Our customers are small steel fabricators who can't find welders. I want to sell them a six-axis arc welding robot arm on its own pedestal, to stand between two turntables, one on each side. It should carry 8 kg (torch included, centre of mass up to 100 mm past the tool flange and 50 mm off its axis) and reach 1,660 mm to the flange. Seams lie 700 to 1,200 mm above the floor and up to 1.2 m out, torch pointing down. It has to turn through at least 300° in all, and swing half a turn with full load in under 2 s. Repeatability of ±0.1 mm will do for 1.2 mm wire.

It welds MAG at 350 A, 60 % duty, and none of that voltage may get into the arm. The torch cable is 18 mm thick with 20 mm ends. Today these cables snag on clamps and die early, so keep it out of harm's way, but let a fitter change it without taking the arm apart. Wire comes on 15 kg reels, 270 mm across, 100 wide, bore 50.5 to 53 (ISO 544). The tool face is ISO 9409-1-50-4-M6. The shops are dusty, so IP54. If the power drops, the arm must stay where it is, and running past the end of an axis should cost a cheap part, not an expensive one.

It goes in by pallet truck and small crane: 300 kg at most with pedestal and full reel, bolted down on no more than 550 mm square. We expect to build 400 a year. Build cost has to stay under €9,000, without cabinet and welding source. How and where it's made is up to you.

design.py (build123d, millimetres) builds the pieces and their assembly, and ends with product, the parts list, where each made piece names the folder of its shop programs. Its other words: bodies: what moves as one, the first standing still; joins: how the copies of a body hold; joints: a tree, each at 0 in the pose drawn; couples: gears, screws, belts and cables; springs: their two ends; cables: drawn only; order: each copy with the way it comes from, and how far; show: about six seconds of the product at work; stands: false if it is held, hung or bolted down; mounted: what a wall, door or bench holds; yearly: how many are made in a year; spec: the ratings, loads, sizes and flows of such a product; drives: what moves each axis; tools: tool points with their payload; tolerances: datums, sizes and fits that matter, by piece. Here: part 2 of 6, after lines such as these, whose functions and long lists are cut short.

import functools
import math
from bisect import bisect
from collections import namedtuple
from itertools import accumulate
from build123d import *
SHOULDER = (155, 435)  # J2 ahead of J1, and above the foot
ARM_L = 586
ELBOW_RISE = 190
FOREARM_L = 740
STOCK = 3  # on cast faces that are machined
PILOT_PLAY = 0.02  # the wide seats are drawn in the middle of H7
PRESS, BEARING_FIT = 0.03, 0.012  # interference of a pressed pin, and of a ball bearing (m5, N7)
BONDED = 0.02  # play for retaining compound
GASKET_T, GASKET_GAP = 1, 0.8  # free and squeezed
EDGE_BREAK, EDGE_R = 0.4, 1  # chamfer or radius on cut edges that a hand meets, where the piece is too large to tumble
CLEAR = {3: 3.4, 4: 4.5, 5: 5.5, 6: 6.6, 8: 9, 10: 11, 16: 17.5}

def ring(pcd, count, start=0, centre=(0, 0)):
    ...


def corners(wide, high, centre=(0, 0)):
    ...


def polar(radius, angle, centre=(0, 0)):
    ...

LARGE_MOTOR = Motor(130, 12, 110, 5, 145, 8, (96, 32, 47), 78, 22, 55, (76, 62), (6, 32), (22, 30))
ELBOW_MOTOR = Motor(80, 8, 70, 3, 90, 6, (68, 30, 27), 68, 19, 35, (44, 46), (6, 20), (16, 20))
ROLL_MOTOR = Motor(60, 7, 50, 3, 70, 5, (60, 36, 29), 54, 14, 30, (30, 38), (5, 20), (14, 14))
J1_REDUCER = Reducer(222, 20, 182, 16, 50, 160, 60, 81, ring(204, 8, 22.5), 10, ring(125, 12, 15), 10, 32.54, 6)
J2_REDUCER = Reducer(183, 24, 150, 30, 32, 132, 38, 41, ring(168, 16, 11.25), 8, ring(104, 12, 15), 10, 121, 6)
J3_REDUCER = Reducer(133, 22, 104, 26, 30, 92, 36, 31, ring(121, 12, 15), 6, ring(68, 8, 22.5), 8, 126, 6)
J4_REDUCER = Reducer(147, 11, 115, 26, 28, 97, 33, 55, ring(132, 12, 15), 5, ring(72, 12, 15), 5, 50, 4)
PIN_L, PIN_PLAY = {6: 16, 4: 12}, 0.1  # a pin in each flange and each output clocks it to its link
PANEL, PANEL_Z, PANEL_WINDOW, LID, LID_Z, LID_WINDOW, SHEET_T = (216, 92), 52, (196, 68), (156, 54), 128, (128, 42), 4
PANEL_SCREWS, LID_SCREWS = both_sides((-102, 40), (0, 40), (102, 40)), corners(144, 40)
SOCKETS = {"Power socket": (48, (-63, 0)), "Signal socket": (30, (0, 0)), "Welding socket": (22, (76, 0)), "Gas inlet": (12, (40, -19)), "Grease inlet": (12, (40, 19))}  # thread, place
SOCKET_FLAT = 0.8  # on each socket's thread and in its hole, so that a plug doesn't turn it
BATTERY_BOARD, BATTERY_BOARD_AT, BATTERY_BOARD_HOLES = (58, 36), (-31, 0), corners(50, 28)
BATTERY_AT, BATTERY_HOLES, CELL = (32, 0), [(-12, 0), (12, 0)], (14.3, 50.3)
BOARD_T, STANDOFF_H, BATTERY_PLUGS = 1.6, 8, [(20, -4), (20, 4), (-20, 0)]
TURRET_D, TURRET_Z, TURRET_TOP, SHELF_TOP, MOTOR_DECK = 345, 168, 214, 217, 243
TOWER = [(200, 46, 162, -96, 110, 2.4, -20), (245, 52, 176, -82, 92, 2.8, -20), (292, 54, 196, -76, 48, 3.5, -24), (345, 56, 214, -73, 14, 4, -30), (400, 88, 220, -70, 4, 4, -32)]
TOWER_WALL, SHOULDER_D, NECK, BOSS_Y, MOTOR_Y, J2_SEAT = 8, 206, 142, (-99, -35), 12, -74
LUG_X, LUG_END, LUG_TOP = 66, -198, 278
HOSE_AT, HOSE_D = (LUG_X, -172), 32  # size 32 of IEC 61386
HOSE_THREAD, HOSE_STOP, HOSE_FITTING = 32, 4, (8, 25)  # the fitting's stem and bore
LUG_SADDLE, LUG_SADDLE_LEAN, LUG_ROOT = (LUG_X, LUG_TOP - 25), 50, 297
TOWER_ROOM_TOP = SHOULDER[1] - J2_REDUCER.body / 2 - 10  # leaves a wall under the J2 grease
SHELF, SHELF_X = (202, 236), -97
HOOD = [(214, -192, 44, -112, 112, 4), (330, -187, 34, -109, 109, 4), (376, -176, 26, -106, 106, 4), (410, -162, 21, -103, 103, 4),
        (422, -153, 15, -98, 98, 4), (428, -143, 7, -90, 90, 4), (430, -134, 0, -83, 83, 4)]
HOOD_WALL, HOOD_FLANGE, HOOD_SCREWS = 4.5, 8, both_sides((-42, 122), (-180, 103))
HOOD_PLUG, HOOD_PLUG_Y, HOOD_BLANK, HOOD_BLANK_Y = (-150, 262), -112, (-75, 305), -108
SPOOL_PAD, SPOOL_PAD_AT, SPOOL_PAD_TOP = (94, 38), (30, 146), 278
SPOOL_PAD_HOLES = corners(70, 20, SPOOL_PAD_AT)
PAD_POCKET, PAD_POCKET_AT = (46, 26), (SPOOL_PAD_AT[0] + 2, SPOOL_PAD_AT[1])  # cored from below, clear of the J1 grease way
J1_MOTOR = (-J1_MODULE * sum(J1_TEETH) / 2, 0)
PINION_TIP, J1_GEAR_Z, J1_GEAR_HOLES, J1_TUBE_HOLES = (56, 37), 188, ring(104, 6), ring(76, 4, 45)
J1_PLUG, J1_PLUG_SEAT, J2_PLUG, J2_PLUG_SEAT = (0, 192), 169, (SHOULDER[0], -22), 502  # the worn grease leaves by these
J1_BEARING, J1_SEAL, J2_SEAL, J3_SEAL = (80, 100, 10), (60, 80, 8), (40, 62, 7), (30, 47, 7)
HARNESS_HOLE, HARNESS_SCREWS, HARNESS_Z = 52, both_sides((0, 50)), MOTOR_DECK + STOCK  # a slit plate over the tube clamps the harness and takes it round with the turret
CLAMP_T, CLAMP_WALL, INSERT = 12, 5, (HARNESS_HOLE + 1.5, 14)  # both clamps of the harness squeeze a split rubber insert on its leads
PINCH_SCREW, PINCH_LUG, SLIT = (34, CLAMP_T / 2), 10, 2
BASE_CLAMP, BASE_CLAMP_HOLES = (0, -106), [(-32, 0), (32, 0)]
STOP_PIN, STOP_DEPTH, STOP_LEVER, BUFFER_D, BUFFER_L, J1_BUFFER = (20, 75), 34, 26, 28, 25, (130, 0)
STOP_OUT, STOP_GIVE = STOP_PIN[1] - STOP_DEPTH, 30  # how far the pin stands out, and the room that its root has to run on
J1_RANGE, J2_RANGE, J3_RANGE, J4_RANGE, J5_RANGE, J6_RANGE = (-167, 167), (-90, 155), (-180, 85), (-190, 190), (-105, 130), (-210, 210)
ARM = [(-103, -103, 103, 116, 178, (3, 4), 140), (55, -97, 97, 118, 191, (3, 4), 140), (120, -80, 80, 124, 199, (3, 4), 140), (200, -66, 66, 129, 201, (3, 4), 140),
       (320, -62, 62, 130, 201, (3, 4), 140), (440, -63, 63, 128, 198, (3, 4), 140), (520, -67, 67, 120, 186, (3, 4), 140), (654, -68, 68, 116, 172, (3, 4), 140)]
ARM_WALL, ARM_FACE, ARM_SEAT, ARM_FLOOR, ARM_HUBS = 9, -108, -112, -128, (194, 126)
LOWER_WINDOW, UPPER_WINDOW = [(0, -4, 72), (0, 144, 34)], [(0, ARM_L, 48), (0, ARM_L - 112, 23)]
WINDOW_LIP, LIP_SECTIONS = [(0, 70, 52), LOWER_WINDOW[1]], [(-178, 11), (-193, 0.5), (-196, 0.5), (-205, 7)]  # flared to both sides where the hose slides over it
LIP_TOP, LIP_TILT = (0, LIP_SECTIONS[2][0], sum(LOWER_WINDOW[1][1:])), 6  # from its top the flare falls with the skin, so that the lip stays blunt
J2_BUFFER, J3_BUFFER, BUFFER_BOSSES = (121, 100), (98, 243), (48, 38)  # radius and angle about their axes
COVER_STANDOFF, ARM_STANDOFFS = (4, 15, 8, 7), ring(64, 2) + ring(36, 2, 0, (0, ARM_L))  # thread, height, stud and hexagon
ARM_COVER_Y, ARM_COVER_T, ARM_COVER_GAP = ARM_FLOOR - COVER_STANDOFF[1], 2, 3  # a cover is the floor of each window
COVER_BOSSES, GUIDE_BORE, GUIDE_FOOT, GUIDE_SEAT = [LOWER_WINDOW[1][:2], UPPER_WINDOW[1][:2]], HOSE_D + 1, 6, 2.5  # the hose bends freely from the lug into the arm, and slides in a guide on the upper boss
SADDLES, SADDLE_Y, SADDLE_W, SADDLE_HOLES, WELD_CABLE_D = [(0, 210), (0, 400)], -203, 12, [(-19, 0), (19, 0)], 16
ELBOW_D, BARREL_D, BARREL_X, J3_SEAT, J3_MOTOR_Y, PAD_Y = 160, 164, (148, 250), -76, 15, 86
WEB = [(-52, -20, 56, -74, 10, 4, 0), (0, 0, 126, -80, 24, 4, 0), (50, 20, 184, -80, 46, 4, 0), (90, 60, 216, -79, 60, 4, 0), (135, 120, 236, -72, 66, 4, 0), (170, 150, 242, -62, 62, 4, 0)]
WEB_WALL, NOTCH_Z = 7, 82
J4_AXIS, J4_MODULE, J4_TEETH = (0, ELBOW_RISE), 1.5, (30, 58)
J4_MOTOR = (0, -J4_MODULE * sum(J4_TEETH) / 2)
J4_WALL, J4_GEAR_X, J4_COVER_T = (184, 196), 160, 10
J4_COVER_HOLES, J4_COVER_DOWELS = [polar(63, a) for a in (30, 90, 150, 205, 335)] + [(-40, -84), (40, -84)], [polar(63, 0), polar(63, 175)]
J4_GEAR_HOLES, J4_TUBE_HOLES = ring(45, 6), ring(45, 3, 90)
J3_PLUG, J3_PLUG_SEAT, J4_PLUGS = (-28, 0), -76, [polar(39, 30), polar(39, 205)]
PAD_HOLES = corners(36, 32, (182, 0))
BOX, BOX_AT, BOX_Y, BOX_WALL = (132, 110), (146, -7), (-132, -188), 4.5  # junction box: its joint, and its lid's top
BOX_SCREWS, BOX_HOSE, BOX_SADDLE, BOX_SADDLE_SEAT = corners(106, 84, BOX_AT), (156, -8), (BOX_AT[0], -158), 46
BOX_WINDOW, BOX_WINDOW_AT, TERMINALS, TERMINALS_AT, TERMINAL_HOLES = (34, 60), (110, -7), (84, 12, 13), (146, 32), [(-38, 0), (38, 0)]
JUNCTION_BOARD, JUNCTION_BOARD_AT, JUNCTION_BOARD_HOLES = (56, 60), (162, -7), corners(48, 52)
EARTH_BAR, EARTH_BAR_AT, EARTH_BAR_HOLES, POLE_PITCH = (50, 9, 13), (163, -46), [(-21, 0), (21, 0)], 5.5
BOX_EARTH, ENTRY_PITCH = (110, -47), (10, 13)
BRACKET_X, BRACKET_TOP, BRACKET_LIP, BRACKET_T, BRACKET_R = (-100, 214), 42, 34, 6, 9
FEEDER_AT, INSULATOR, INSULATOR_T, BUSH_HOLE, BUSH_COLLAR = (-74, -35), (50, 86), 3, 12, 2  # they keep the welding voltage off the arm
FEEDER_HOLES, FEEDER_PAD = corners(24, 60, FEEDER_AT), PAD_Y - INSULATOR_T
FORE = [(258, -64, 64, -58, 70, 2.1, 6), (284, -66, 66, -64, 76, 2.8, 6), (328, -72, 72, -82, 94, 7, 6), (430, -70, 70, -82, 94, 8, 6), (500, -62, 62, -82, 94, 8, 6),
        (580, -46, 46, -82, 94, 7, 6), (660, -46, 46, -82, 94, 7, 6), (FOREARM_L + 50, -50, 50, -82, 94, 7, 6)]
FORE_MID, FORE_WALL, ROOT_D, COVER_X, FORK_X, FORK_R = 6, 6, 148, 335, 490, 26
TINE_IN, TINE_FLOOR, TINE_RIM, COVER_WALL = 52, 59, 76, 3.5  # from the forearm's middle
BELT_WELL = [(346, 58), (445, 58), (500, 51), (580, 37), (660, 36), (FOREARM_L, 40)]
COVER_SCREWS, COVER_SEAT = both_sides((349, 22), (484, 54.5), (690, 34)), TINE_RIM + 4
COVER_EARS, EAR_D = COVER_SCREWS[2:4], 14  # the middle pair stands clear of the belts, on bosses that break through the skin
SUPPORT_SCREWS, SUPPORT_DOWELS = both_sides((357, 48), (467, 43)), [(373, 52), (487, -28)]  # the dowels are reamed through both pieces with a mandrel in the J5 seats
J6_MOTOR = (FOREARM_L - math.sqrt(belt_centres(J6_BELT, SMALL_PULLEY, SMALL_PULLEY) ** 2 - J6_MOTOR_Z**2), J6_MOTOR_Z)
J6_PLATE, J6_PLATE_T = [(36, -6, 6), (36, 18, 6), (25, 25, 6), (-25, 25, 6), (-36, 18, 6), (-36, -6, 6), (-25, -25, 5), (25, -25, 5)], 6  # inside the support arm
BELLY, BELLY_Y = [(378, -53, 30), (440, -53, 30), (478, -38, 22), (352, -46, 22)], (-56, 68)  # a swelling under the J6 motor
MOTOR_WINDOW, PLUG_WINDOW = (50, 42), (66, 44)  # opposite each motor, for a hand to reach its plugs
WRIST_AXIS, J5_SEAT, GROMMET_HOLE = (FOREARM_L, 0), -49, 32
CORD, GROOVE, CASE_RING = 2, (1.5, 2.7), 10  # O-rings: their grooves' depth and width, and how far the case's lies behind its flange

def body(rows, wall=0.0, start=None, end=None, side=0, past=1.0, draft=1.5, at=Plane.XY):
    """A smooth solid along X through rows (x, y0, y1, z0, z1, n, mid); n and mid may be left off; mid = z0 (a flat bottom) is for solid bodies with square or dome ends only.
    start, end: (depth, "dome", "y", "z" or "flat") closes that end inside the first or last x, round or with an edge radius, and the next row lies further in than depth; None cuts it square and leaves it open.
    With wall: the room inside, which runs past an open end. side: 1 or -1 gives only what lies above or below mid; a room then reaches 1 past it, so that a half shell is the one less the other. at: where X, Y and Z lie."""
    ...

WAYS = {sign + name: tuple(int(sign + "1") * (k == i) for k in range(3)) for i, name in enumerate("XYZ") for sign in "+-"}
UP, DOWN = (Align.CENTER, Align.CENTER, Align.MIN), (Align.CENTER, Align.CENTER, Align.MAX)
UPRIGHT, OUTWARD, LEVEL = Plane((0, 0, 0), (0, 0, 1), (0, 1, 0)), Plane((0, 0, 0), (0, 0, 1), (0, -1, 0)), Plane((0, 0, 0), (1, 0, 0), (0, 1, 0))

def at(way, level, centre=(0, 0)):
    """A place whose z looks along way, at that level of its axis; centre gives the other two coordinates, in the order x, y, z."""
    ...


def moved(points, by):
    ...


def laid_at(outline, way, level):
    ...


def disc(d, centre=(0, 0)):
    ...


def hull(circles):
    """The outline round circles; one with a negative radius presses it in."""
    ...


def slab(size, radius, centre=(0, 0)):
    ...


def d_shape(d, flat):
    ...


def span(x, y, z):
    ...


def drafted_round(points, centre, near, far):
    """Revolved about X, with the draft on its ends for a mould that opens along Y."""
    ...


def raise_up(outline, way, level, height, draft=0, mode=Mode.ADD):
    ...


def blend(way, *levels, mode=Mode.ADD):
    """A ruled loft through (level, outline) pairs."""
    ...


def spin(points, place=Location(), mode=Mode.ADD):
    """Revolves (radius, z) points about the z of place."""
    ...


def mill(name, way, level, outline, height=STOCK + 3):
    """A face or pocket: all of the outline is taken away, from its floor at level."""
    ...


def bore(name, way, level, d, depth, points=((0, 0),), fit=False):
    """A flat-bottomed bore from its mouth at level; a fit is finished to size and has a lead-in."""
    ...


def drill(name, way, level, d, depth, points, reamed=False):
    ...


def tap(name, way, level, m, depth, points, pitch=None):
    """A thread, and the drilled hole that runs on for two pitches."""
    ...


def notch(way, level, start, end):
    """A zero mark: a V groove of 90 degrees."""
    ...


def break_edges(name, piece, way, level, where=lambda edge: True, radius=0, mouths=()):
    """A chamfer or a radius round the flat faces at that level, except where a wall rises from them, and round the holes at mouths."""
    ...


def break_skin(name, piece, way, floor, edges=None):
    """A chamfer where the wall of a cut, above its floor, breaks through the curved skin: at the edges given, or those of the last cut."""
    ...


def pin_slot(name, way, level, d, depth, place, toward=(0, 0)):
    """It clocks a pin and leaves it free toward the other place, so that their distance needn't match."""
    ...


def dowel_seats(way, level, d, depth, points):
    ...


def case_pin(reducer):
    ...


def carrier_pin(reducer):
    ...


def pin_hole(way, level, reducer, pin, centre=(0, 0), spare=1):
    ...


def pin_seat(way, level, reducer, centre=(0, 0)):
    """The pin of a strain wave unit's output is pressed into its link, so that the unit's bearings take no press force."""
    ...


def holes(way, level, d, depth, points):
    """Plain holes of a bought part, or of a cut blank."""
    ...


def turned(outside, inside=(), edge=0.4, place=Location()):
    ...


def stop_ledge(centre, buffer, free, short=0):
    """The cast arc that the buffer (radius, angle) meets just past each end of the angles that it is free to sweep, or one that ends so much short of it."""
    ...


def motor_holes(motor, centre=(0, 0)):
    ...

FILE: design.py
def make_harness_clamp():
    """A bridge over the insert: its two screws draw it down on the tray."""
    r, feet = HARNESS_HOLE / 2, 2 * (BASE_CLAMP_HOLES[1][0] + 6)
    with BuildPart() as clamp:
        with BuildSketch():
            RectangleRounded(feet, 16, 2, align=(Align.CENTER, Align.MIN))
            Rectangle(2 * (r + CLAMP_WALL), r, align=(Align.CENTER, Align.MIN))
            with Locations((0, r)):
                Circle(r + CLAMP_WALL)
                Circle(r, mode=Mode.SUBTRACT)
            Rectangle(2 * r, 2 * r, mode=Mode.SUBTRACT)
        extrude(amount=CLAMP_T / 2, both=True)
        tap("screws", "-Y", 0, 5, 11, BASE_CLAMP_HOLES)
    return clamp.part


def make_connector_plate():
    with BuildPart() as plate:
        raise_up(slab(PANEL, 4), "+Z", 0, SHEET_T)
        holes("+Z", SHEET_T, CLEAR[4], SHEET_T, PANEL_SCREWS)
        for thread, place in SOCKETS.values():
            raise_up(Pos(*place) * d_shape(thread + 0.4, SOCKET_FLAT), "+Z", 0, SHEET_T, mode=Mode.SUBTRACT)
    return plate.part


def frame_gasket(size, window, points):
    with BuildPart() as gasket:
        raise_up(slab(size, 4) - slab(window, 4), "+Z", 0, GASKET_T)
        holes("+Z", GASKET_T, CLEAR[4], GASKET_T, points)
    return gasket.part


def make_panel_gasket():
    return frame_gasket(PANEL, PANEL_WINDOW, PANEL_SCREWS)


def make_battery_gasket():
    return frame_gasket(LID, LID_WINDOW, LID_SCREWS)


def make_battery_lid():
    with BuildPart() as lid:
        raise_up(slab(LID, 4), "+Z", 0, SHEET_T)
        holes("+Z", SHEET_T, CLEAR[4], SHEET_T, LID_SCREWS)
        tap("board and cell", "+Z", SHEET_T, 3, SHEET_T + 2, moved(BATTERY_BOARD_HOLES, BATTERY_BOARD_AT) + moved(BATTERY_HOLES, BATTERY_AT))
    return lid.part


def bare_board(size, points):
    with BuildPart() as board:
        raise_up(slab(size, 2), "+Z", 0, BOARD_T)
        holes("+Z", BOARD_T, 3.2, BOARD_T, points)
    return board.part


def make_battery_board():
    return bare_board(BATTERY_BOARD, BATTERY_BOARD_HOLES)


def make_junction_board():
    return bare_board(JUNCTION_BOARD, JUNCTION_BOARD_HOLES)


# ---------------------------------------------------------------- turret


@functools.cache
def turret_shoulder():
    with BuildPart() as tower:
        with Locations(at("+Y", BOSS_Y[0] - STOCK, SHOULDER)):
            Cylinder(SHOULDER_D / 2, BOSS_Y[1] - BOSS_Y[0] + STOCK, align=UP)
        fillet(tower.edges().group_by(Axis.Y)[-1], 10)
        raise_up(slab((NECK, NECK), 26, SHOULDER), "+Y", BOSS_Y[1] - 12, MOTOR_Y + STOCK - BOSS_Y[1] + 12)
        fillet(tower.edges(Select.NEW), 4)
        for short, face in ((0, ARM_FACE + STOP_LEVER), (STOP_GIVE, ARM_FACE + 4)):
            raise_up(stop_ledge(SHOULDER, J2_BUFFER, [-a for a in J2_RANGE], short), "-Y", -50, -50 - face)
    return tower.part


@functools.cache
def turret_outside():
    with BuildPart() as turret:
        raise_up(disc(TURRET_D), "+Z", TURRET_Z - STOCK, TURRET_TOP - TURRET_Z + STOCK, draft=2)
        fillet(turret.edges().group_by(Axis.Z)[-1], 12)
        add(body(TOWER, at=UPRIGHT))
        fillet(turret.edges(Select.NEW), 6)
        add(turret_shoulder())
        blend("-Y", *[(y, slab((wide, top - low), 12, (LUG_X, (top + low) / 2))) for y, wide, low, top in ((-44, 66, 192, LUG_ROOT), (LUG_END - STOCK, 62, LUG_TOP - 51, LUG_TOP + STOCK))])
        raise_up(slab((SHELF[0] + 4, SHELF[1] + 4), 24, (SHELF_X, 0)), "+Z", TURRET_Z - STOCK, SHELF_TOP - TURRET_Z + 2 * STOCK, draft=2)
        for centre in HOOD_SCREWS[:2]:
            raise_up(disc(22, centre), "+Z", TURRET_TOP - 2, SHELF_TOP + STOCK - TURRET_TOP + 2, draft=5)
        height = MOTOR_DECK + STOCK - TURRET_TOP
        raise_up(slab((134, 134), 14, J1_MOTOR), "+Z", TURRET_TOP, height, draft=2)
        raise_up(hull([(0, 0, 59), (-40, 0, 59)]), "+Z", TURRET_TOP, height, draft=2)
        raise_up(slab((SPOOL_PAD[0] + 7, SPOOL_PAD[1] + 7), 10, SPOOL_PAD_AT), "+Z", TURRET_Z - STOCK, SPOOL_PAD_TOP - TURRET_Z + 2 * STOCK, draft=1.5)
    return turret.part


@functools.cache
def turret_rooms():
    """What the cores leave free: under the disc, and in the tower with its lug and the J2 bore."""
    with BuildPart() as under:
        low, rim = TURRET_Z - STOCK - 20, TURRET_D / 2 - 10
        spin([(116, low), (rim, low), (rim - 1, TURRET_TOP - 16), (rim - 7, TURRET_TOP - 9), (122, TURRET_TOP - 9), (116, TURRET_TOP - 15)])
        for centre in (J1_BUFFER, J1_MOTOR):
            raise_up(disc(38 if centre == J1_BUFFER else 78, centre), "+Z", TURRET_Z - STOCK, 50, mode=Mode.SUBTRACT)
        raise_up(slab((24, 70), 4, (J1_PLUG[0], 140)), "+Z", J1_PLUG[1] - 11, 30, mode=Mode.SUBTRACT)  # a rib for the grease way
        raise_up(disc(52, J1_MOTOR), "+Z", J1_GEAR_Z, MOTOR_DECK + 24 - J1_GEAR_Z)
        raise_up(slab(PAD_POCKET, 8, PAD_POCKET_AT), "+Z", TURRET_TOP - 20, SPOOL_PAD_TOP - TURRET_TOP + 8)
        spin([(0, low), (120, low), (120, TURRET_Z - STOCK), (88, TURRET_Z - STOCK), (88, J1_GEAR_Z - 6), (79, J1_GEAR_Z - 6), (79, J1_GEAR_Z + 15), (47, J1_GEAR_Z + 15), (47, J1_GEAR_Z + 25), (28, J1_GEAR_Z + 25), (28, MOTOR_DECK + 24), (0, MOTOR_DECK + 24)])
    with BuildPart() as above:
        add(body(TOWER, TOWER_WALL, at=UPRIGHT) & span((0, 300), (-200, 200), (TURRET_TOP + 3, 326)))
        blend("-Y", (-50, slab((48, 64), 8, (LUG_X, LUG_ROOT - 44))), (HOSE_AT[1] + 26, slab((46, 38), 8, (LUG_X, LUG_TOP - 28))), (LUG_END + 10, slab((46, 34), 8, LUG_SADDLE)))
        raise_up(slab((96, 38), 10, (SHOULDER[0] - 4, -24)), "+Z", 320, TOWER_ROOM_TOP - 320)
        raise_up(slab((52, 46), 12, (-92, LUG_ROOT - 42)), "+X", LUG_X - 44, 30)  # the harness comes in from the hood
        for y in (-40, 38):  # where the tower's core stands
            raise_up(disc(26, (133, y)), "+Z", TURRET_TOP - 16, 26)
        raise_up(disc(HOSE_THREAD - 8, HOSE_AT), "+Z", LUG_TOP - 20, 40)
        spin([(0, -40), (25, -40), (25, 26), (52, 30), (56, 58), (72, 58), (72, 89), (89, 89), (89, 130), (0, 130)], at("-Y", MOTOR_Y, SHOULDER))
    return under.part, above.part


def make_turret():
    with BuildPart() as turret:
        add(turret_outside())
        add(turret_rooms(), mode=Mode.SUBTRACT)
        mill("underside", "-Z", TURRET_Z, slab((480, 420), 40, (-15, 0)))
        break_edges("edges of the underside", turret, "-Z", TURRET_Z)
        bore("reducer pilot", "-Z", TURRET_Z, J1_REDUCER.body + PILOT_PLAY, J1_REDUCER.back + 1, fit=True)
        bore("gear room", "-Z", TURRET_Z + J1_REDUCER.back + 1, 164, 21)
        bore("gear bearing", "-Z", J1_GEAR_Z + 18, J1_BEARING[1] + BONDED, J1_BEARING[2], fit=True)
        bore("bearing relief", "-Z", J1_GEAR_Z + 28, 92, 2)
        tap("J1 case screws", "-Z", TURRET_Z, 10, 18, J1_REDUCER.holes)
        pin_slot("reducer pin", "-Z", TURRET_Z, J1_REDUCER.pin + PIN_PLAY, PIN_L[J1_REDUCER.pin] / 2 + 1, case_pin(J1_REDUCER))
        notch("-Z", TURRET_Z, (TURRET_D / 2 - 14, 0), (TURRET_D / 2 + 4, 0))
        drill("stop pin", "-Z", TURRET_Z, STOP_PIN[0], STOP_DEPTH, [J1_BUFFER], reamed=True)
        mill("motor deck", "+Z", MOTOR_DECK, slab((138, 142), 11, (J1_MOTOR[0] - 2, 0)))
        mill("hood seat", "+Z", SHELF_TOP, slab((SHELF[0] + 26, SHELF[1] + 6), 12, (SHELF_X - 10, 0)) - slab((220, 140), 16, (-60, 0)))
        bore("hood bosses", "+Z", SHELF_TOP + STOCK, 24, STOCK, HOOD_SCREWS[:2])
        break_edges("edge of the hood seat", turret, "+Z", SHELF_TOP, lambda edge: edge.center().X < SHELF_X)
        mill("spool pad", "+Z", SPOOL_PAD_TOP, slab((SPOOL_PAD[0] + 24, SPOOL_PAD[1] + 24), 12, SPOOL_PAD_AT))
        mill("lug", "+Z", LUG_TOP, slab((90, 68), 12, (LUG_X, HOSE_AT[1] - 8)), 12)
        lug_step = turret.edges(Select.NEW)
        break_edges("edge of the spool pad", turret, "+Z", SPOOL_PAD_TOP, lambda edge: edge.center().Y > 0)
        bore("motor O-ring", "+Z", MOTOR_DECK, LARGE_MOTOR.pilot + 2 * GROOVE[1], GROOVE[0], [J1_MOTOR])
        bore("motor pilot", "+Z", MOTOR_DECK - GROOVE[0], LARGE_MOTOR.pilot + PILOT_PLAY, LARGE_MOTOR.spigot + 1 - GROOVE[0], [J1_MOTOR], fit=True)
        bore("pinion room", "+Z", MOTOR_DECK - LARGE_MOTOR.spigot - 1, 60, 53, [J1_MOTOR])
        bore("tube seal", "+Z", MOTOR_DECK + STOCK, J1_SEAL[1], J1_SEAL[2] + STOCK, fit=True)
        bore("tube", "+Z", MOTOR_DECK - J1_SEAL[2], 64, 20)
        tap("hose", "+Z", LUG_TOP, HOSE_THREAD, 13, [HOSE_AT], pitch=1.5)
        tap("J1 motor", "+Z", MOTOR_DECK, 8, 16, motor_holes(LARGE_MOTOR, J1_MOTOR))
        tap("harness plate", "+Z", HARNESS_Z, 5, 10, HARNESS_SCREWS)
        tap("spool post", "+Z", SPOOL_PAD_TOP, 8, 16, SPOOL_PAD_HOLES)
        tap("hood screws", "+Z", SHELF_TOP, 5, 14, HOOD_SCREWS)
        mill("shoulder rim", "-Y", BOSS_Y[0], disc(SHOULDER_D + 2, SHOULDER))
        break_edges("edge of the shoulder", turret, "-Y", BOSS_Y[0])
        bore("J2 flange", "-Y", BOSS_Y[0], J2_REDUCER.flange + 2, J2_SEAT - BOSS_Y[0], [SHOULDER])
        bore("J2 pilot", "-Y", J2_SEAT, J2_REDUCER.body + PILOT_PLAY, J2_REDUCER.back + 1, [SHOULDER], fit=True)
        tap("J2 case screws", "-Y", J2_SEAT, 8, 18, moved(J2_REDUCER.holes, SHOULDER))
        pin_hole("-Y", J2_SEAT, J2_REDUCER, case_pin, SHOULDER)
        notch("-Y", BOSS_Y[0], polar(SHOULDER_D / 2 - 14, 0, SHOULDER), polar(SHOULDER_D / 2 + 4, 0, SHOULDER))
        mill("saddle seat", "-Y", LUG_END, slab((90, 84), 12, LUG_SADDLE))
        break_edges("edge of the saddle seat", turret, "-Y", LUG_END)
        tap("saddle", "-Y", LUG_END, 5, 12, ring(2 * SADDLE_HOLES[1][0], 2, -LUG_SADDLE_LEAN, LUG_SADDLE))
        mill("J2 motor face", "+Y", MOTOR_Y, slab((NECK + 4, NECK + 4), 12, SHOULDER), 12)
        break_edges("edge of the motor face", turret, "+Y", MOTOR_Y)
        bore("J2 motor pilot", "+Y", MOTOR_Y, LARGE_MOTOR.pilot + PILOT_PLAY, LARGE_MOTOR.spigot + 1, [SHOULDER], fit=True)
        bore("J2 seal", "+Y", MOTOR_Y - LARGE_MOTOR.spigot - 1, J2_SEAL[1], J2_SEAL[2] + 1, [SHOULDER], fit=True)
        tap("J2 motor", "+Y", MOTOR_Y, 8, 16, motor_holes(LARGE_MOTOR, SHOULDER))
        for way, seat, depth, point in (("+Y", J1_PLUG_SEAT, 10, J1_PLUG), ("+Z", J2_PLUG_SEAT, 17, J2_PLUG)):
            bore("plug seat", way, seat + 5, 18, 5, [point])
            break_skin("mouth of the plug seat", turret, way, seat)
            tap("grease plug", way, seat, 10, depth, [point], pitch=1)
        drill("grease way", "+Y", J1_PLUG_SEAT, 8, 90, [J1_PLUG])
        break_skin("step of the lug", turret, "+Z", LUG_TOP, lug_step)
    return turret.part


def make_harness_plate():
    """A slit collar: its pinch screw is tightened before the two that hold it down."""
    (x, z), r = PINCH_SCREW, HARNESS_HOLE / 2
    with BuildPart() as plate:
        with BuildSketch():
            Circle(r + CLAMP_WALL)
            SlotCenterToCenter(math.dist(*HARNESS_SCREWS), 16, rotation=90)
            RectangleRounded(x + 6, 2 * PINCH_LUG, 2, align=(Align.MIN, Align.CENTER))
            Circle(r, mode=Mode.SUBTRACT)
            Rectangle(x + 8, SLIT, align=(Align.MIN, Align.CENTER), mode=Mode.SUBTRACT)
        extrude(amount=CLAMP_T)
        drill("screws", "+Z", CLAMP_T, CLEAR[5], CLAMP_T + 0.5, HARNESS_SCREWS)
        drill("pinch screw", "+Y", PINCH_LUG, CLEAR[4], PINCH_LUG - SLIT / 2 + 0.5, [PINCH_SCREW])
        tap("pinch thread", "-Y", -PINCH_LUG, 4, PINCH_LUG + 1, [PINCH_SCREW])
    return plate.part


@functools.cache
def hood_outside():
    with BuildPart() as hood:
        add(body(HOOD, at=UPRIGHT))
        raise_up(slab(SHELF, 22, (SHELF_X, 0)), "+Z", SHELF_TOP - STOCK, HOOD_FLANGE + STOCK, draft=3)
        for x, y in HOOD_SCREWS[:2]:
            raise_up(slab((22, 26), 9, (x, y - math.copysign(3.5, y))), "+Z", SHELF_TOP - STOCK, HOOD_FLANGE + STOCK, draft=3)
        raise_up(slab((30, 130), 8, (-186, 0)), "+Z", SHELF_TOP - STOCK, 108 + STOCK, draft=2)
        raise_up(slab((44, 24), 5, (HOOD_PLUG[0], HOOD_PLUG_Y + 8.5)), "+Z", SHELF_TOP - STOCK, 68 + STOCK, draft=1.5)
    return hood.part


@functools.cache
def hood_room():
    with BuildPart() as room:
        add(body(HOOD, HOOD_WALL, past=6, at=UPRIGHT) & span((-250, 100), (-150, 150), (0, HOOD[-1][0] - HOOD_WALL)))
        raise_up(slab((30, 119), 5, (-180.5, 0)), "+Z", SHELF_TOP - 9, 111, draft=2)
        raise_up(hull([(0, -61, 6), (43, -120, 6), (80, 0, 6), (62, 100, 6), (4, 61, 6)]), "+Z", SHELF_TOP - 9, 44, draft=2)  # round the foot of the tower
        raise_up(hull([(2, -60, 6), (43, -117, 6), (76, 0, 6), (60, 22, 6), (6, 22, 6)]), "+Z", SHELF_TOP - 9, 112, draft=2)  # the cables leave behind it
        raise_up(disc(16, HOOD_BLANK), "-Y", HOOD_BLANK_Y + 8, 12, mode=Mode.SUBTRACT)
    return room.part


def make_motor_hood():
    with BuildPart() as hood:
        add(hood_outside())
        add(hood_room(), mode=Mode.SUBTRACT)
        mill("rim", "-Z", SHELF_TOP, slab((SHELF[0] + 90, SHELF[1] + 60), 30, (SHELF_X + 8, 0)))
        drill("screws", "-Z", SHELF_TOP, CLEAR[5], HOOD_FLANGE + 0.5, HOOD_SCREWS)
        bore("screw heads", "+Z", SHELF_TOP + HOOD_FLANGE + 1, 10, 2, HOOD_SCREWS)
        mill("plug seat", "-Y", HOOD_PLUG_Y, slab((110, 66), 11, (HOOD_PLUG[0], HOOD_PLUG[1] + 8)))
        tap("plug", "-Y", HOOD_PLUG_Y, 20, 24, [HOOD_PLUG], pitch=1.5)
        bore("screw seat", "-Y", HOOD_PLUG_Y, 14, HOOD_BLANK_Y - HOOD_PLUG_Y, [HOOD_BLANK])
        tap("blanking screw", "-Y", HOOD_BLANK_Y, 5, 10, [HOOD_BLANK])
    return hood.part


# ---------------------------------------------------------------- lower arm

ARM_ENDS = dict(start=(ARM[0][2], "dome"), end=(ARM[-1][2], "dome"), at=OUTWARD)
ARM_AXES, ARM_BUFFERS = [(0, 0), (0, ARM_L)], [polar(*J2_BUFFER), polar(*J3_BUFFER, (0, ARM_L))]


@functools.cache
def arm_outside():
    with BuildPart() as arm:
        add(body(ARM, **ARM_ENDS))
        for d, centre in zip(ARM_HUBS, ARM_AXES):
            raise_up(disc(d, centre), "+Y", -138, 138 + ARM_FACE + STOCK, draft=4)
            fillet(arm.edges(Select.NEW), 6)
        for d, centre in zip(BUFFER_BOSSES, ARM_BUFFERS):
            raise_up(disc(d, centre), "+Y", -138, 138 + ARM_FACE + STOCK - 0.5, draft=2)
        for centre in SADDLES:
            raise_up(slab((58, 24), 8, centre), "-Y", -186, -186 - SADDLE_Y + STOCK, draft=4)
            fillet(arm.edges(Select.NEW), 4)
    return arm.part


@functools.cache
def arm_room():
    with BuildPart() as room:
        add(body(ARM, ARM_WALL, **ARM_ENDS))
        for window in (LOWER_WINDOW, UPPER_WINDOW):
            raise_up(hull(window), "-Y", ARM_COVER_Y, 90)
        flare = [laid_at(hull([(u, v, r + more) for u, v, r in WINDOW_LIP]), "-Y", y) for y, more in LIP_SECTIONS]
        loft([outline.rotate(Axis(LIP_TOP, WAYS["+X"]), LIP_TILT) for outline in flare], ruled=True)
        for d, centre in zip((140, 94), ARM_AXES):
            raise_up(disc(d, centre), "+Y", ARM_FLOOR - STOCK, 30, mode=Mode.SUBTRACT)
        for d, centre in zip(BUFFER_BOSSES, ARM_BUFFERS):
            raise_up(disc(d - 2, centre), "+Y", ARM_FACE - STOP_DEPTH + 1, 30, mode=Mode.SUBTRACT)
        for centre in COVER_BOSSES:
            raise_up(disc(22, centre), "+Y", ARM_COVER_Y - STOCK, 30, mode=Mode.SUBTRACT)
    return room.part


def make_lower_arm():
    with BuildPart() as arm:
        add(arm_outside())
        add(arm_room(), mode=Mode.SUBTRACT)
        for d, centre in zip(ARM_HUBS, ARM_AXES):
            mill("hub face", "+Y", ARM_FACE, disc(d + 12, centre))
        for d, centre in zip(BUFFER_BOSSES, ARM_BUFFERS):
            mill("stop boss", "+Y", ARM_FACE, disc(d + 4, centre))
        break_edges("edges of hubs and bosses", arm, "+Y", ARM_FACE, radius=EDGE_R)
        for d, centre, reducer, mark in zip(ARM_HUBS, ARM_AXES, (J2_REDUCER, J3_REDUCER), (0, 180)):
            bore("reducer pilot", "+Y", ARM_FACE, reducer.output + PILOT_PLAY, ARM_FACE - ARM_SEAT, [centre], fit=True)
            drill("reducer screws", "+Y", ARM_SEAT, CLEAR[reducer.thread], ARM_SEAT - ARM_FLOOR + STOCK, moved(reducer.taps, centre))
            pin_hole("+Y", ARM_SEAT, reducer, carrier_pin, centre)
            notch("+Y", ARM_FACE, polar(d / 2 - 10, mark, centre), polar(d / 2 + 2, mark, centre))
            mill("screw seat", "-Y", ARM_FLOOR, disc(reducer.output - 6, centre))
        drill("stop pins", "+Y", ARM_FACE, STOP_PIN[0], STOP_DEPTH + 2, ARM_BUFFERS, reamed=True)
        for centre in COVER_BOSSES:
            mill("cover seat", "-Y", ARM_COVER_Y, disc(30, centre))
        tap("cover screw", "-Y", ARM_COVER_Y, 4, 9, COVER_BOSSES[:1])
        tap("hose guide", "-Y", ARM_COVER_Y, 5, 13, COVER_BOSSES[1:])
        tap("cover standoffs", "-Y", ARM_FLOOR, 4, 9.5, ARM_STANDOFFS)
        tap("grease plugs", "-Y", ARM_FLOOR, 10, ARM_SEAT - ARM_FLOOR + 2, ARM_AXES, pitch=1)
        for centre in SADDLES:
            mill("saddle seat", "-Y", SADDLE_Y, slab((80, 44), 12, centre))
        break_edges("edges of the saddle seats", arm, "-Y", SADDLE_Y)
        tap("saddles", "-Y", SADDLE_Y, 5, 16, [p for centre in SADDLES for p in moved(SADDLE_HOLES, centre)])
    return arm.part


def arm_cover(k, window):
    """Closes over the reducer's screws, and leaves its grease plug free."""
    with BuildPart() as cover:
        raise_up(hull([(u, v, r - ARM_COVER_GAP) for u, v, r in window]), "+Z", 0, ARM_COVER_T)
        for d, points in ((18, [ARM_AXES[k]]), (CLEAR[4], ARM_STANDOFFS[2 * k:2 * k + 2]), (CLEAR[4 + k], [COVER_BOSSES[k]])):
            holes("+Z", ARM_COVER_T, d, ARM_COVER_T, points)
    return cover.part


def make_shoulder_cover():
    return arm_cover(0, LOWER_WINDOW)


def make_elbow_cover():
    return arm_cover(1, UPPER_WINDOW)


def make_stop_pin():
    with BuildPart() as pin:
        turned([(STOP_PIN[0] + PRESS, STOP_PIN[1])], edge=1)
    return pin.part


def make_cable_saddle():
    r = WELD_CABLE_D / 2 - 0.3  # it grips the cable's sheath
    with BuildPart() as saddle:
        with BuildSketch():
            RectangleRounded(50, 7, 1.5, align=(Align.CENTER, Align.MIN))
            Rectangle(2 * r + 10, r, align=(Align.CENTER, Align.MIN))
            with Locations((0, r)):
                Circle(r + 5)
                Circle(r, mode=Mode.SUBTRACT)
            Rectangle(2 * r, 2 * r, mode=Mode.SUBTRACT)
            Rectangle(60, 10, align=(Align.CENTER, Align.MAX), mode=Mode.SUBTRACT)
        extrude(amount=SADDLE_W / 2, both=True)
        drill("screws", "+Y", 7, CLEAR[5], 8, SADDLE_HOLES)
    return saddle.part


# ---------------------------------------------------------------- elbow


@functools.cache
def elbow_outside():
    with BuildPart() as elbow:
        add(body(WEB, at=UPRIGHT))
        blend("+Y", *[(y, slab((300 + 2 * wider, 300 + 2 * wider), 4, (BARREL_X[0] - STOCK - 2 - 150, NOTCH_Z + 150))) for y, wider in ((-90, 2.5), (0, 0), (90, 2.5))], mode=Mode.SUBTRACT)
        spin([(0, -J3_MOTOR_Y - STOCK), (ELBOW_D / 2 - 6, -J3_MOTOR_Y - STOCK), (ELBOW_D / 2 - 0.4, -J3_MOTOR_Y + 4), (ELBOW_D / 2, 0), (ELBOW_D / 2 - 2.5, STOCK - BOSS_Y[0]), (0, STOCK - BOSS_Y[0])], at("-Y", 0))
        near, far, r = BARREL_X[0] - STOCK, BARREL_X[1] + STOCK, BARREL_D / 2
        add(drafted_round([(0, near - 3), (r - 7, near - 3), (r, near + 4), (r, far - 5), (r - 3, far + 3), (0, far + 3)], J4_AXIS, near, far - 1))
        for way in ("+Y", "-Y"):
            raise_up(slab((66, 76), 10, (182, ELBOW_RISE)), way, 0, PAD_Y + STOCK, draft=1.5)
            raise_up(slab((64, 60), 8, (near + 30, NOTCH_Z + 38)), way, 0, 52, draft=1.5)
        raise_up(stop_ledge((0, 0), J3_BUFFER, J3_RANGE), "-Y", 0, -ARM_FACE - STOP_LEVER, draft=1.5)
    return elbow.part

@functools.cache
def elbow_room():
    with BuildPart() as room:
        add(span((60, 260), (-100, 100), (-20, NOTCH_Z - 9)))
        raise_up(slab((26, 86), 7, (189, 0)), "+Z", 66, 26)
        raise_up(slab((18, 86), 7, (194, 0)), "+Z", 66, 52)
        add(body(WEB, WEB_WALL, at=UPRIGHT), mode=Mode.INTERSECT)
        raise_up(disc(ELBOW_D - 14), "+Y", -100, 200, mode=Mode.SUBTRACT)
        raise_up(disc(40, (128, 46)), "+Y", 0, 90)  # the core's window
    with BuildPart() as shoulder:
        spin([(0, -40), (18, -40), (18, 22), (44, 26), (49, 66), (49, 94), (64, 94), (64, 140), (0, 140)], at("-Y", J3_MOTOR_Y))
    with BuildPart() as barrel:
        spin([(0, 110), (46, 110), (46, J4_WALL[0] - STOCK), (26, J4_WALL[0] - STOCK), (26, J4_WALL[1] + 7), (57, J4_WALL[1] + 7), (57, 214), (73, 214), (73, 290), (0, 290)], at("+X", 0, J4_AXIS))
        raise_up(disc(46, moved([J4_MOTOR], J4_AXIS)[0]), "+X", 110, 64)
    return room.part, shoulder.part, barrel.part


def make_elbow_housing():
    with BuildPart() as elbow:
        add(elbow_outside())
        add(elbow_room(), mode=Mode.SUBTRACT)
        mill("J3 rim", "-Y", BOSS_Y[0], disc(ELBOW_D - 2))
        break_edges("edge of the J3 rim", elbow, "-Y", BOSS_Y[0])
        bore("J3 flange", "-Y", BOSS_Y[0], J3_REDUCER.flange + 2, J3_SEAT - BOSS_Y[0])
        bore("J3 pilot", "-Y", J3_SEAT, J3_REDUCER.body + PILOT_PLAY, J3_REDUCER.back + 1, fit=True)
        tap("J3 case screws", "-Y", J3_SEAT, 6, 15, J3_REDUCER.holes)
        pin_hole("-Y", J3_SEAT, J3_REDUCER, case_pin)
        notch("-Y", BOSS_Y[0], (16 - ELBOW_D / 2, 0), (-2 - ELBOW_D / 2, 0))
        for way, m in (("-Y", 6), ("+Y", 8)):
            mill("pad", way, int(way[0] + "1") * PAD_Y, slab((90, 100), 12, (182, ELBOW_RISE)))
            break_edges("edge of the pad", elbow, way, int(way[0] + "1") * PAD_Y)
            tap("pad screws", way, int(way[0] + "1") * PAD_Y, m, 17, moved(PAD_HOLES, J4_AXIS))
        mill("J3 motor face", "+Y", J3_MOTOR_Y, slab((92, 92), 12), 45)
        bore("J3 motor pilot", "+Y", J3_MOTOR_Y, ELBOW_MOTOR.pilot, ELBOW_MOTOR.spigot + 1, fit=True)
        bore("J3 seal", "+Y", J3_MOTOR_Y - ELBOW_MOTOR.spigot - 1, J3_SEAL[1], J3_SEAL[2] + 1, fit=True)
        tap("J3 motor", "+Y", J3_MOTOR_Y, 6, 14, motor_holes(ELBOW_MOTOR))
        mill("front rim", "+X", BARREL_X[1], disc(BARREL_D + 20, J4_AXIS))
        bore("forearm root", "+X", BARREL_X[1], ROOT_D + 4, 39, [J4_AXIS])
        bore("J4 case", "+X", BARREL_X[1] - 39, J4_REDUCER.body + 5, 11, [J4_AXIS])
        bore("J4 pilot", "+X", J4_WALL[1] + 4, J4_REDUCER.output, 4, [J4_AXIS], fit=True)
        bore("J4 shaft", "+X", J4_WALL[1], 58, 16, [J4_AXIS])
        drill("J4 screws", "+X", J4_WALL[1], CLEAR[5], 16, moved(J4_REDUCER.taps, J4_AXIS))
        pin_seat("+X", J4_WALL[1], J4_REDUCER, J4_AXIS)
        notch("+X", BARREL_X[1], polar(BARREL_D / 2 - 10, 0, J4_AXIS), polar(BARREL_D / 2 + 4, 0, J4_AXIS))
        mill("cover face", "-X", BARREL_X[0], slab((200, 200), 12, (0, NOTCH_Z + 105.5)), 8)
        break_edges("edges of the cover face", elbow, "-X", BARREL_X[0], lambda edge: edge.center().Z < ELBOW_RISE)
        bore("gear room", "-X", BARREL_X[0], 98, J4_WALL[0] - BARREL_X[0], [J4_AXIS])
        bore("pinion room", "-X", BARREL_X[0], 54, 30, moved([J4_MOTOR], J4_AXIS))
        tap("cover screws", "-X", BARREL_X[0], 5, 12, moved(J4_COVER_HOLES, J4_AXIS))
        drill("cover dowels", "-X", BARREL_X[0], 6 - PRESS, 9, moved(J4_COVER_DOWELS, J4_AXIS), reamed=True)
        bore("plug seat", "-X", J3_PLUG_SEAT - 5, 18, 5, [J3_PLUG])
        break_skin("mouth of the plug seat", elbow, "-X", J3_PLUG_SEAT)
        drill("grease way", "-X", J3_PLUG_SEAT, 8, 33, [J3_PLUG])
        tap("grease plug", "-X", J3_PLUG_SEAT, 10, 10, [J3_PLUG], pitch=1)
    return elbow.part


def make_gear_cover():
    with BuildPart() as cover:
        raise_up(hull([(0, 0, 74), (-38, -90, 12), (38, -90, 12)]), "+X", -J4_COVER_T, J4_COVER_T)
        bore("motor pilot", "-X", -J4_COVER_T, ROLL_MOTOR.pilot, J4_COVER_T + 0.5, [J4_MOTOR], fit=True)
        bore("cable tube", "-X", -J4_COVER_T, 35, J4_COVER_T + 0.5, fit=True)
        drill("screws", "-X", -J4_COVER_T, CLEAR[5], J4_COVER_T + 1, J4_COVER_HOLES)
        dowel_seats("-X", -J4_COVER_T, 6, J4_COVER_T + 1, J4_COVER_DOWELS)
        tap("motor", "-X", -J4_COVER_T, 5, J4_COVER_T + 2, motor_holes(ROLL_MOTOR, J4_MOTOR))
        tap("cable tube screws", "-X", -J4_COVER_T, 4, J4_COVER_T + 2, J4_TUBE_HOLES)
        tap("grease plugs", "-X", -J4_COVER_T, 10, J4_COVER_T + 2, J4_PLUGS, pitch=1)
    return cover.part


@functools.cache
def box_half(way, depth, edge):
    """Half of the junction box as cast, outside and room: a drafted cup with a boss in each corner."""
    start, far = BOX_Y[0] - int(way[0] + "1") * STOCK, Axis((0, 0, 0), WAYS[way])
    with BuildPart() as half:
        raise_up(slab(BOX, 20, BOX_AT), way, start, depth + STOCK, draft=2.5)
        fillet(half.faces().sort_by(far)[-1].edges(), edge)
    with BuildSketch() as outline:
        with Locations(BOX_AT):
            Rectangle(BOX[0] - 2 * BOX_WALL, BOX[1] - 2 * BOX_WALL)
        with Locations(*corners(BOX[0] - 8, BOX[1] - 8, BOX_AT)):
            RectangleRounded(31, 31, 7, mode=Mode.SUBTRACT)
        fillet(outline.vertices().filter_by(lambda v: abs(v.X - BOX_AT[0]) > BOX[0] / 2 - 5 or abs(v.Y - BOX_AT[1]) > BOX[1] / 2 - 5), 6)
    with BuildPart() as room:
        raise_up(outline.face(), way, start, depth + STOCK - 8, draft=2.5)
        fillet(room.faces().sort_by(far)[-1].edges(), 3)
        if way == "-Y":  # a pad for the saddle's screws
            raise_up(slab((60, 30), 6, (BOX_SADDLE[0], BOX_SADDLE_SEAT + 2)), "+Y", BOX_Y[1], 42, draft=2, mode=Mode.SUBTRACT)
    return half.part, room.part


BOX_CASTING, LID_CASTING = ("+Y", -PAD_Y - BOX_Y[0] + 2, 4), ("-Y", BOX_Y[0] - BOX_Y[1], 10)
BOX_FLOOR, LID_SEAT, BOX_HOSE_SEAT = -PAD_Y - 5, BOX_Y[0] - 38, BOX_Y[1] + 1


def make_junction_box():
    with BuildPart() as box:
        add(box_half(*BOX_CASTING)[0])
        add(box_half(*BOX_CASTING)[1], mode=Mode.SUBTRACT)
        mill("back", "+Y", -PAD_Y, slab([s + 40 for s in BOX], 20, BOX_AT))
        mill("cable window", "+Y", BOX_FLOOR - 3, slab(BOX_WINDOW, 11, BOX_WINDOW_AT), 10)
        mill("joint", "-Y", BOX_Y[0], slab([s + 40 for s in BOX], 20, BOX_AT))
        bore("screw seats", "-Y", BOX_FLOOR - 3, 11, 3, PAD_HOLES)
        drill("pad screws", "-Y", BOX_FLOOR, CLEAR[6], 7, PAD_HOLES)
        tap("lid screws", "-Y", BOX_Y[0], 5, 13, BOX_SCREWS)
        bore("standoff seats", "-Y", BOX_FLOOR - 3, 8, 3, moved(JUNCTION_BOARD_HOLES, JUNCTION_BOARD_AT))
        tap("terminals", "+Y", -PAD_Y, 3, 9.5, moved(TERMINAL_HOLES, TERMINALS_AT) + moved(EARTH_BAR_HOLES, EARTH_BAR_AT))
        tap("standoffs", "+Y", -PAD_Y, 3, 9.5, moved(JUNCTION_BOARD_HOLES, JUNCTION_BOARD_AT))
        tap("earth screw", "+Y", -PAD_Y, 4, 9.5, [BOX_EARTH])
    return box.part


def make_junction_lid():
    with BuildPart() as lid:
        add(box_half(*LID_CASTING)[0])
        add(box_half(*LID_CASTING)[1], mode=Mode.SUBTRACT)
        mill("joint", "+Y", BOX_Y[0] - GASKET_GAP, slab([s + 40 for s in BOX], 20, BOX_AT))
        bore("screw heads", "-Y", BOX_Y[1] - 1, 10, LID_SEAT - BOX_Y[1] + 1, BOX_SCREWS)
        drill("screws", "-Y", LID_SEAT, CLEAR[5], BOX_Y[0] - LID_SEAT + 2, BOX_SCREWS)
        bore("hose seat", "-Y", BOX_Y[1] - 1, 50, BOX_HOSE_SEAT - BOX_Y[1] + 1, [BOX_HOSE])
        tap("hose", "-Y", BOX_HOSE_SEAT, HOSE_THREAD, 11, [BOX_HOSE], pitch=1.5)
        mill("saddle seat", "+Z", BOX_SADDLE_SEAT, slab((56, 18), 6, BOX_SADDLE))
        tap("saddle", "+Z", BOX_SADDLE_SEAT, 5, 14, moved(SADDLE_HOLES, BOX_SADDLE))
    return lid.part


def gasket_on(housing, way, screw, points):
    """Cut to the rim of a housing, which looks that way."""
    rim = housing.faces().filter_by(Plane.XZ).sort_by(Axis((0, 0, 0), WAYS[way]))[-1]
    with BuildPart() as gasket:
        extrude(rim, GASKET_T, WAYS[way])
        holes(way, (rim.center() + Vector(WAYS[way]) * GASKET_T).Y, CLEAR[screw], GASKET_T, points)
    return gasket.part


def make_lid_gasket():
    return gasket_on(make_junction_box(), "-Y", 5, BOX_SCREWS)


def make_feeder_insulator():
    with BuildPart() as insulator:
        with BuildSketch():
            Rectangle(*INSULATOR)
        extrude(amount=INSULATOR_T)
        drill("screws", "+Z", INSULATOR_T, CLEAR[8], INSULATOR_T + 1, moved(FEEDER_HOLES, [-v for v in FEEDER_AT]))
    return insulator.part


@functools.cache
def bent_bracket():
    (rear, front), outer = BRACKET_X, BRACKET_R + BRACKET_T
    with BuildPart() as bracket:
        with BuildSketch(Plane.XZ.offset(-PAD_Y)) as side:
            Polygon((rear, BRACKET_TOP), (rear, -80), (-40, -80), (140, -36), (front, -36), (front, BRACKET_TOP), align=None)
            fillet(side.vertices().filter_by(lambda v: v.Y < 0 or v.Z < 0), 8)
        extrude(amount=-BRACKET_T)
        with BuildSketch(Plane.YZ.offset(rear)):  # the lip, bent outward
            with Locations((PAD_Y + outer, BRACKET_TOP)):
                Circle(outer)
                Circle(BRACKET_R, mode=Mode.SUBTRACT)
                Rectangle(2 * outer, 2 * outer, align=(Align.MAX, Align.MIN), mode=Mode.INTERSECT)
            with Locations((PAD_Y + outer, BRACKET_TOP + BRACKET_R)):
                Rectangle(BRACKET_LIP - outer, BRACKET_T, align=(Align.MIN, Align.MIN))
        extrude(amount=front - rear)
        holes("-Y", PAD_Y, CLEAR[8], BRACKET_T, PAD_HOLES)
        holes("-Y", PAD_Y, BUSH_HOLE, BRACKET_T, FEEDER_HOLES)
    return bracket.part


def make_feeder_bracket():
    below_the_bend = lambda edge: edge.center().Z < BRACKET_TOP - 1
    with BuildPart() as bracket:
        add(bent_bracket())
        break_edges("edge of the inner face", bracket, "-Y", PAD_Y, below_the_bend)
        break_edges("edge of the outer face", bracket, "+Y", PAD_Y + BRACKET_T, below_the_bend)
        break_edges("edges of the lip", bracket, "+Y", PAD_Y + BRACKET_LIP, lambda edge: edge.length > BRACKET_LIP)
    return bracket.part


# ---------------------------------------------------------------- forearm

FORE_ENDS = dict(end=(FORE[-1][2], "z"), at=LEVEL)
RIGHT, LEFT = (lambda far: FORE_MID - far), (lambda far: FORE_MID + far)


@functools.cache
def forearm_skin(wall=0):
    return body(FORE, wall, **FORE_ENDS)


def belt_well(way, side):
    """The room for a belt in a tine, round the bosses of the cover's screws and of the wrist axis."""
    floor = side(TINE_FLOOR + 2)
    with BuildPart() as well:
        with BuildSketch(Plane.XZ.offset(-floor)) as outline:
            with BuildLine():
                Polyline(*BELT_WELL[::-1], *[(x, -z) for x, z in BELT_WELL])
                ThreePointArc(BELT_WELL[-1], (FOREARM_L + BELT_WELL[-1][1], 0), (FOREARM_L, -BELT_WELL[-1][1]))
            make_face()
            fillet(outline.vertices().group_by(Axis.X)[0], 6)
        extrude(amount=22, dir=WAYS[way], taper=-1.5)
        for centre in COVER_SCREWS:
            raise_up(disc(13, centre), way, floor, 24, draft=1.5, mode=Mode.SUBTRACT)
        raise_up(disc(72, WRIST_AXIS), way, floor, 3.5, draft=10, mode=Mode.SUBTRACT)
    return well.part


@functools.cache
def forearm_form():
    """The skin, with the swelling under the J6 motor and the bosses of the covers' middle screws."""
    with BuildPart() as belly:
        for way, end in zip(("-Y", "+Y"), BELLY_Y):
            raise_up(hull(BELLY), way, FORE_MID / 2, abs(end - FORE_MID / 2), draft=1.5)
        fillet([edge for k in (0, -1) for edge in belly.edges().group_by(Axis.Y)[k]], 7)
    with BuildPart() as form:
        add([forearm_skin(), belly.part])
        for way, side in (("-Y", RIGHT), ("+Y", LEFT)):
            for centre in COVER_EARS:
                raise_up(disc(EAR_D, centre), way, side(TINE_FLOOR), COVER_SEAT + 2 - TINE_FLOOR, draft=1.5)
    return form.part


def tine_cuts(way, side, plugs, past):
    """The rim for a cover, and the window to the plugs of the motor in the other tine."""
    mill("rim", way, side(TINE_RIM), slab((500, 180), 12, (COVER_X + 250, 0)), 16)
    tap("cover screws", way, side(TINE_RIM), 4, 10, COVER_SCREWS)
    mill("plug window", way, side(TINE_IN - past), slab(PLUG_WINDOW, 9, plugs), 11 + past)


def round_j6_plate(room):
    """With so much room all round, and for the plate's travel."""
    return hull([(J6_MOTOR[0] + u + math.copysign(1.5, u), J6_MOTOR[1] + v, r + room) for u, v, r in J6_PLATE])


J4_SEAT = J4_WALL[1] + J4_REDUCER.face


@functools.cache
def forearm_outside():
    with BuildPart() as fore:
        add(forearm_form())
        for way, side, far in (("-Y", RIGHT, TINE_RIM), ("+Y", LEFT, TINE_IN)):
            blend(way, (side(far + STOCK), slab((600, 300), 5, (COVER_X + 302, 0))), (side(far + 50), slab((604, 300), 5, (COVER_X + 302, 0))), mode=Mode.SUBTRACT)
        raise_up(slab((400, 2 * TINE_IN - 3), FORK_R, (FORK_X + 200, FORE_MID - 1.5)), "+Z", -100, 200, mode=Mode.SUBTRACT)
        add(span((FORK_X + FORK_R - 6, 900), (FORE_MID, 200), (-100, 100)), mode=Mode.SUBTRACT)
        add(drafted_round([(0, J4_SEAT - 5), (ROOT_D / 2, J4_SEAT - 5), (ROOT_D / 2, 262), (66, 274), (50, 280), (0, 280)], (0, 0), J4_SEAT - 2, 290))
        add(belt_well("-Y", RIGHT), mode=Mode.SUBTRACT)
        fillet(fore.edges().filter_by_position(Axis.Y, RIGHT(TINE_IN + 0.1), RIGHT(TINE_IN - 0.1)).sort_by(SortBy.LENGTH)[-1], EDGE_R)
    return fore.part


@functools.cache
def forearm_room():
    with BuildPart() as room:
        add(forearm_skin(FORE_WALL) & span((266, FORK_X - FORE_WALL), (-100, 100), (-100, 100)))
        add([span((COVER_X - FORE_WALL, 600), y, (-100, 100)) for y in ((-100, RIGHT(TINE_IN)), (LEFT(TINE_IN - 7), 100))], mode=Mode.SUBTRACT)
        raise_up(slab((132, 108), 8, (411, 0)), "+Y", LEFT(TINE_IN - 12), 50)
        raise_up(round_j6_plate(2.5), "+Y", RIGHT(TINE_IN + 2), 2 * TINE_IN + 40)
        for x, z in SUPPORT_SCREWS + SUPPORT_DOWELS:
            raise_up(hull([(x, z, 8), (x + math.copysign(4, x - 411), z + math.copysign(22, z), 9)]), "+Y", LEFT(TINE_IN - 22), 22 + STOCK, mode=Mode.SUBTRACT)
        spin([(0, J4_SEAT - 40), (54.5, J4_SEAT - 40), (54.5, 253), (36, 253), (36, 270), (0, 270)], at("+X", 0))
        raise_up(disc(GROMMET_HOLE), "+X", FORK_X - 12, 24)
    return room.part
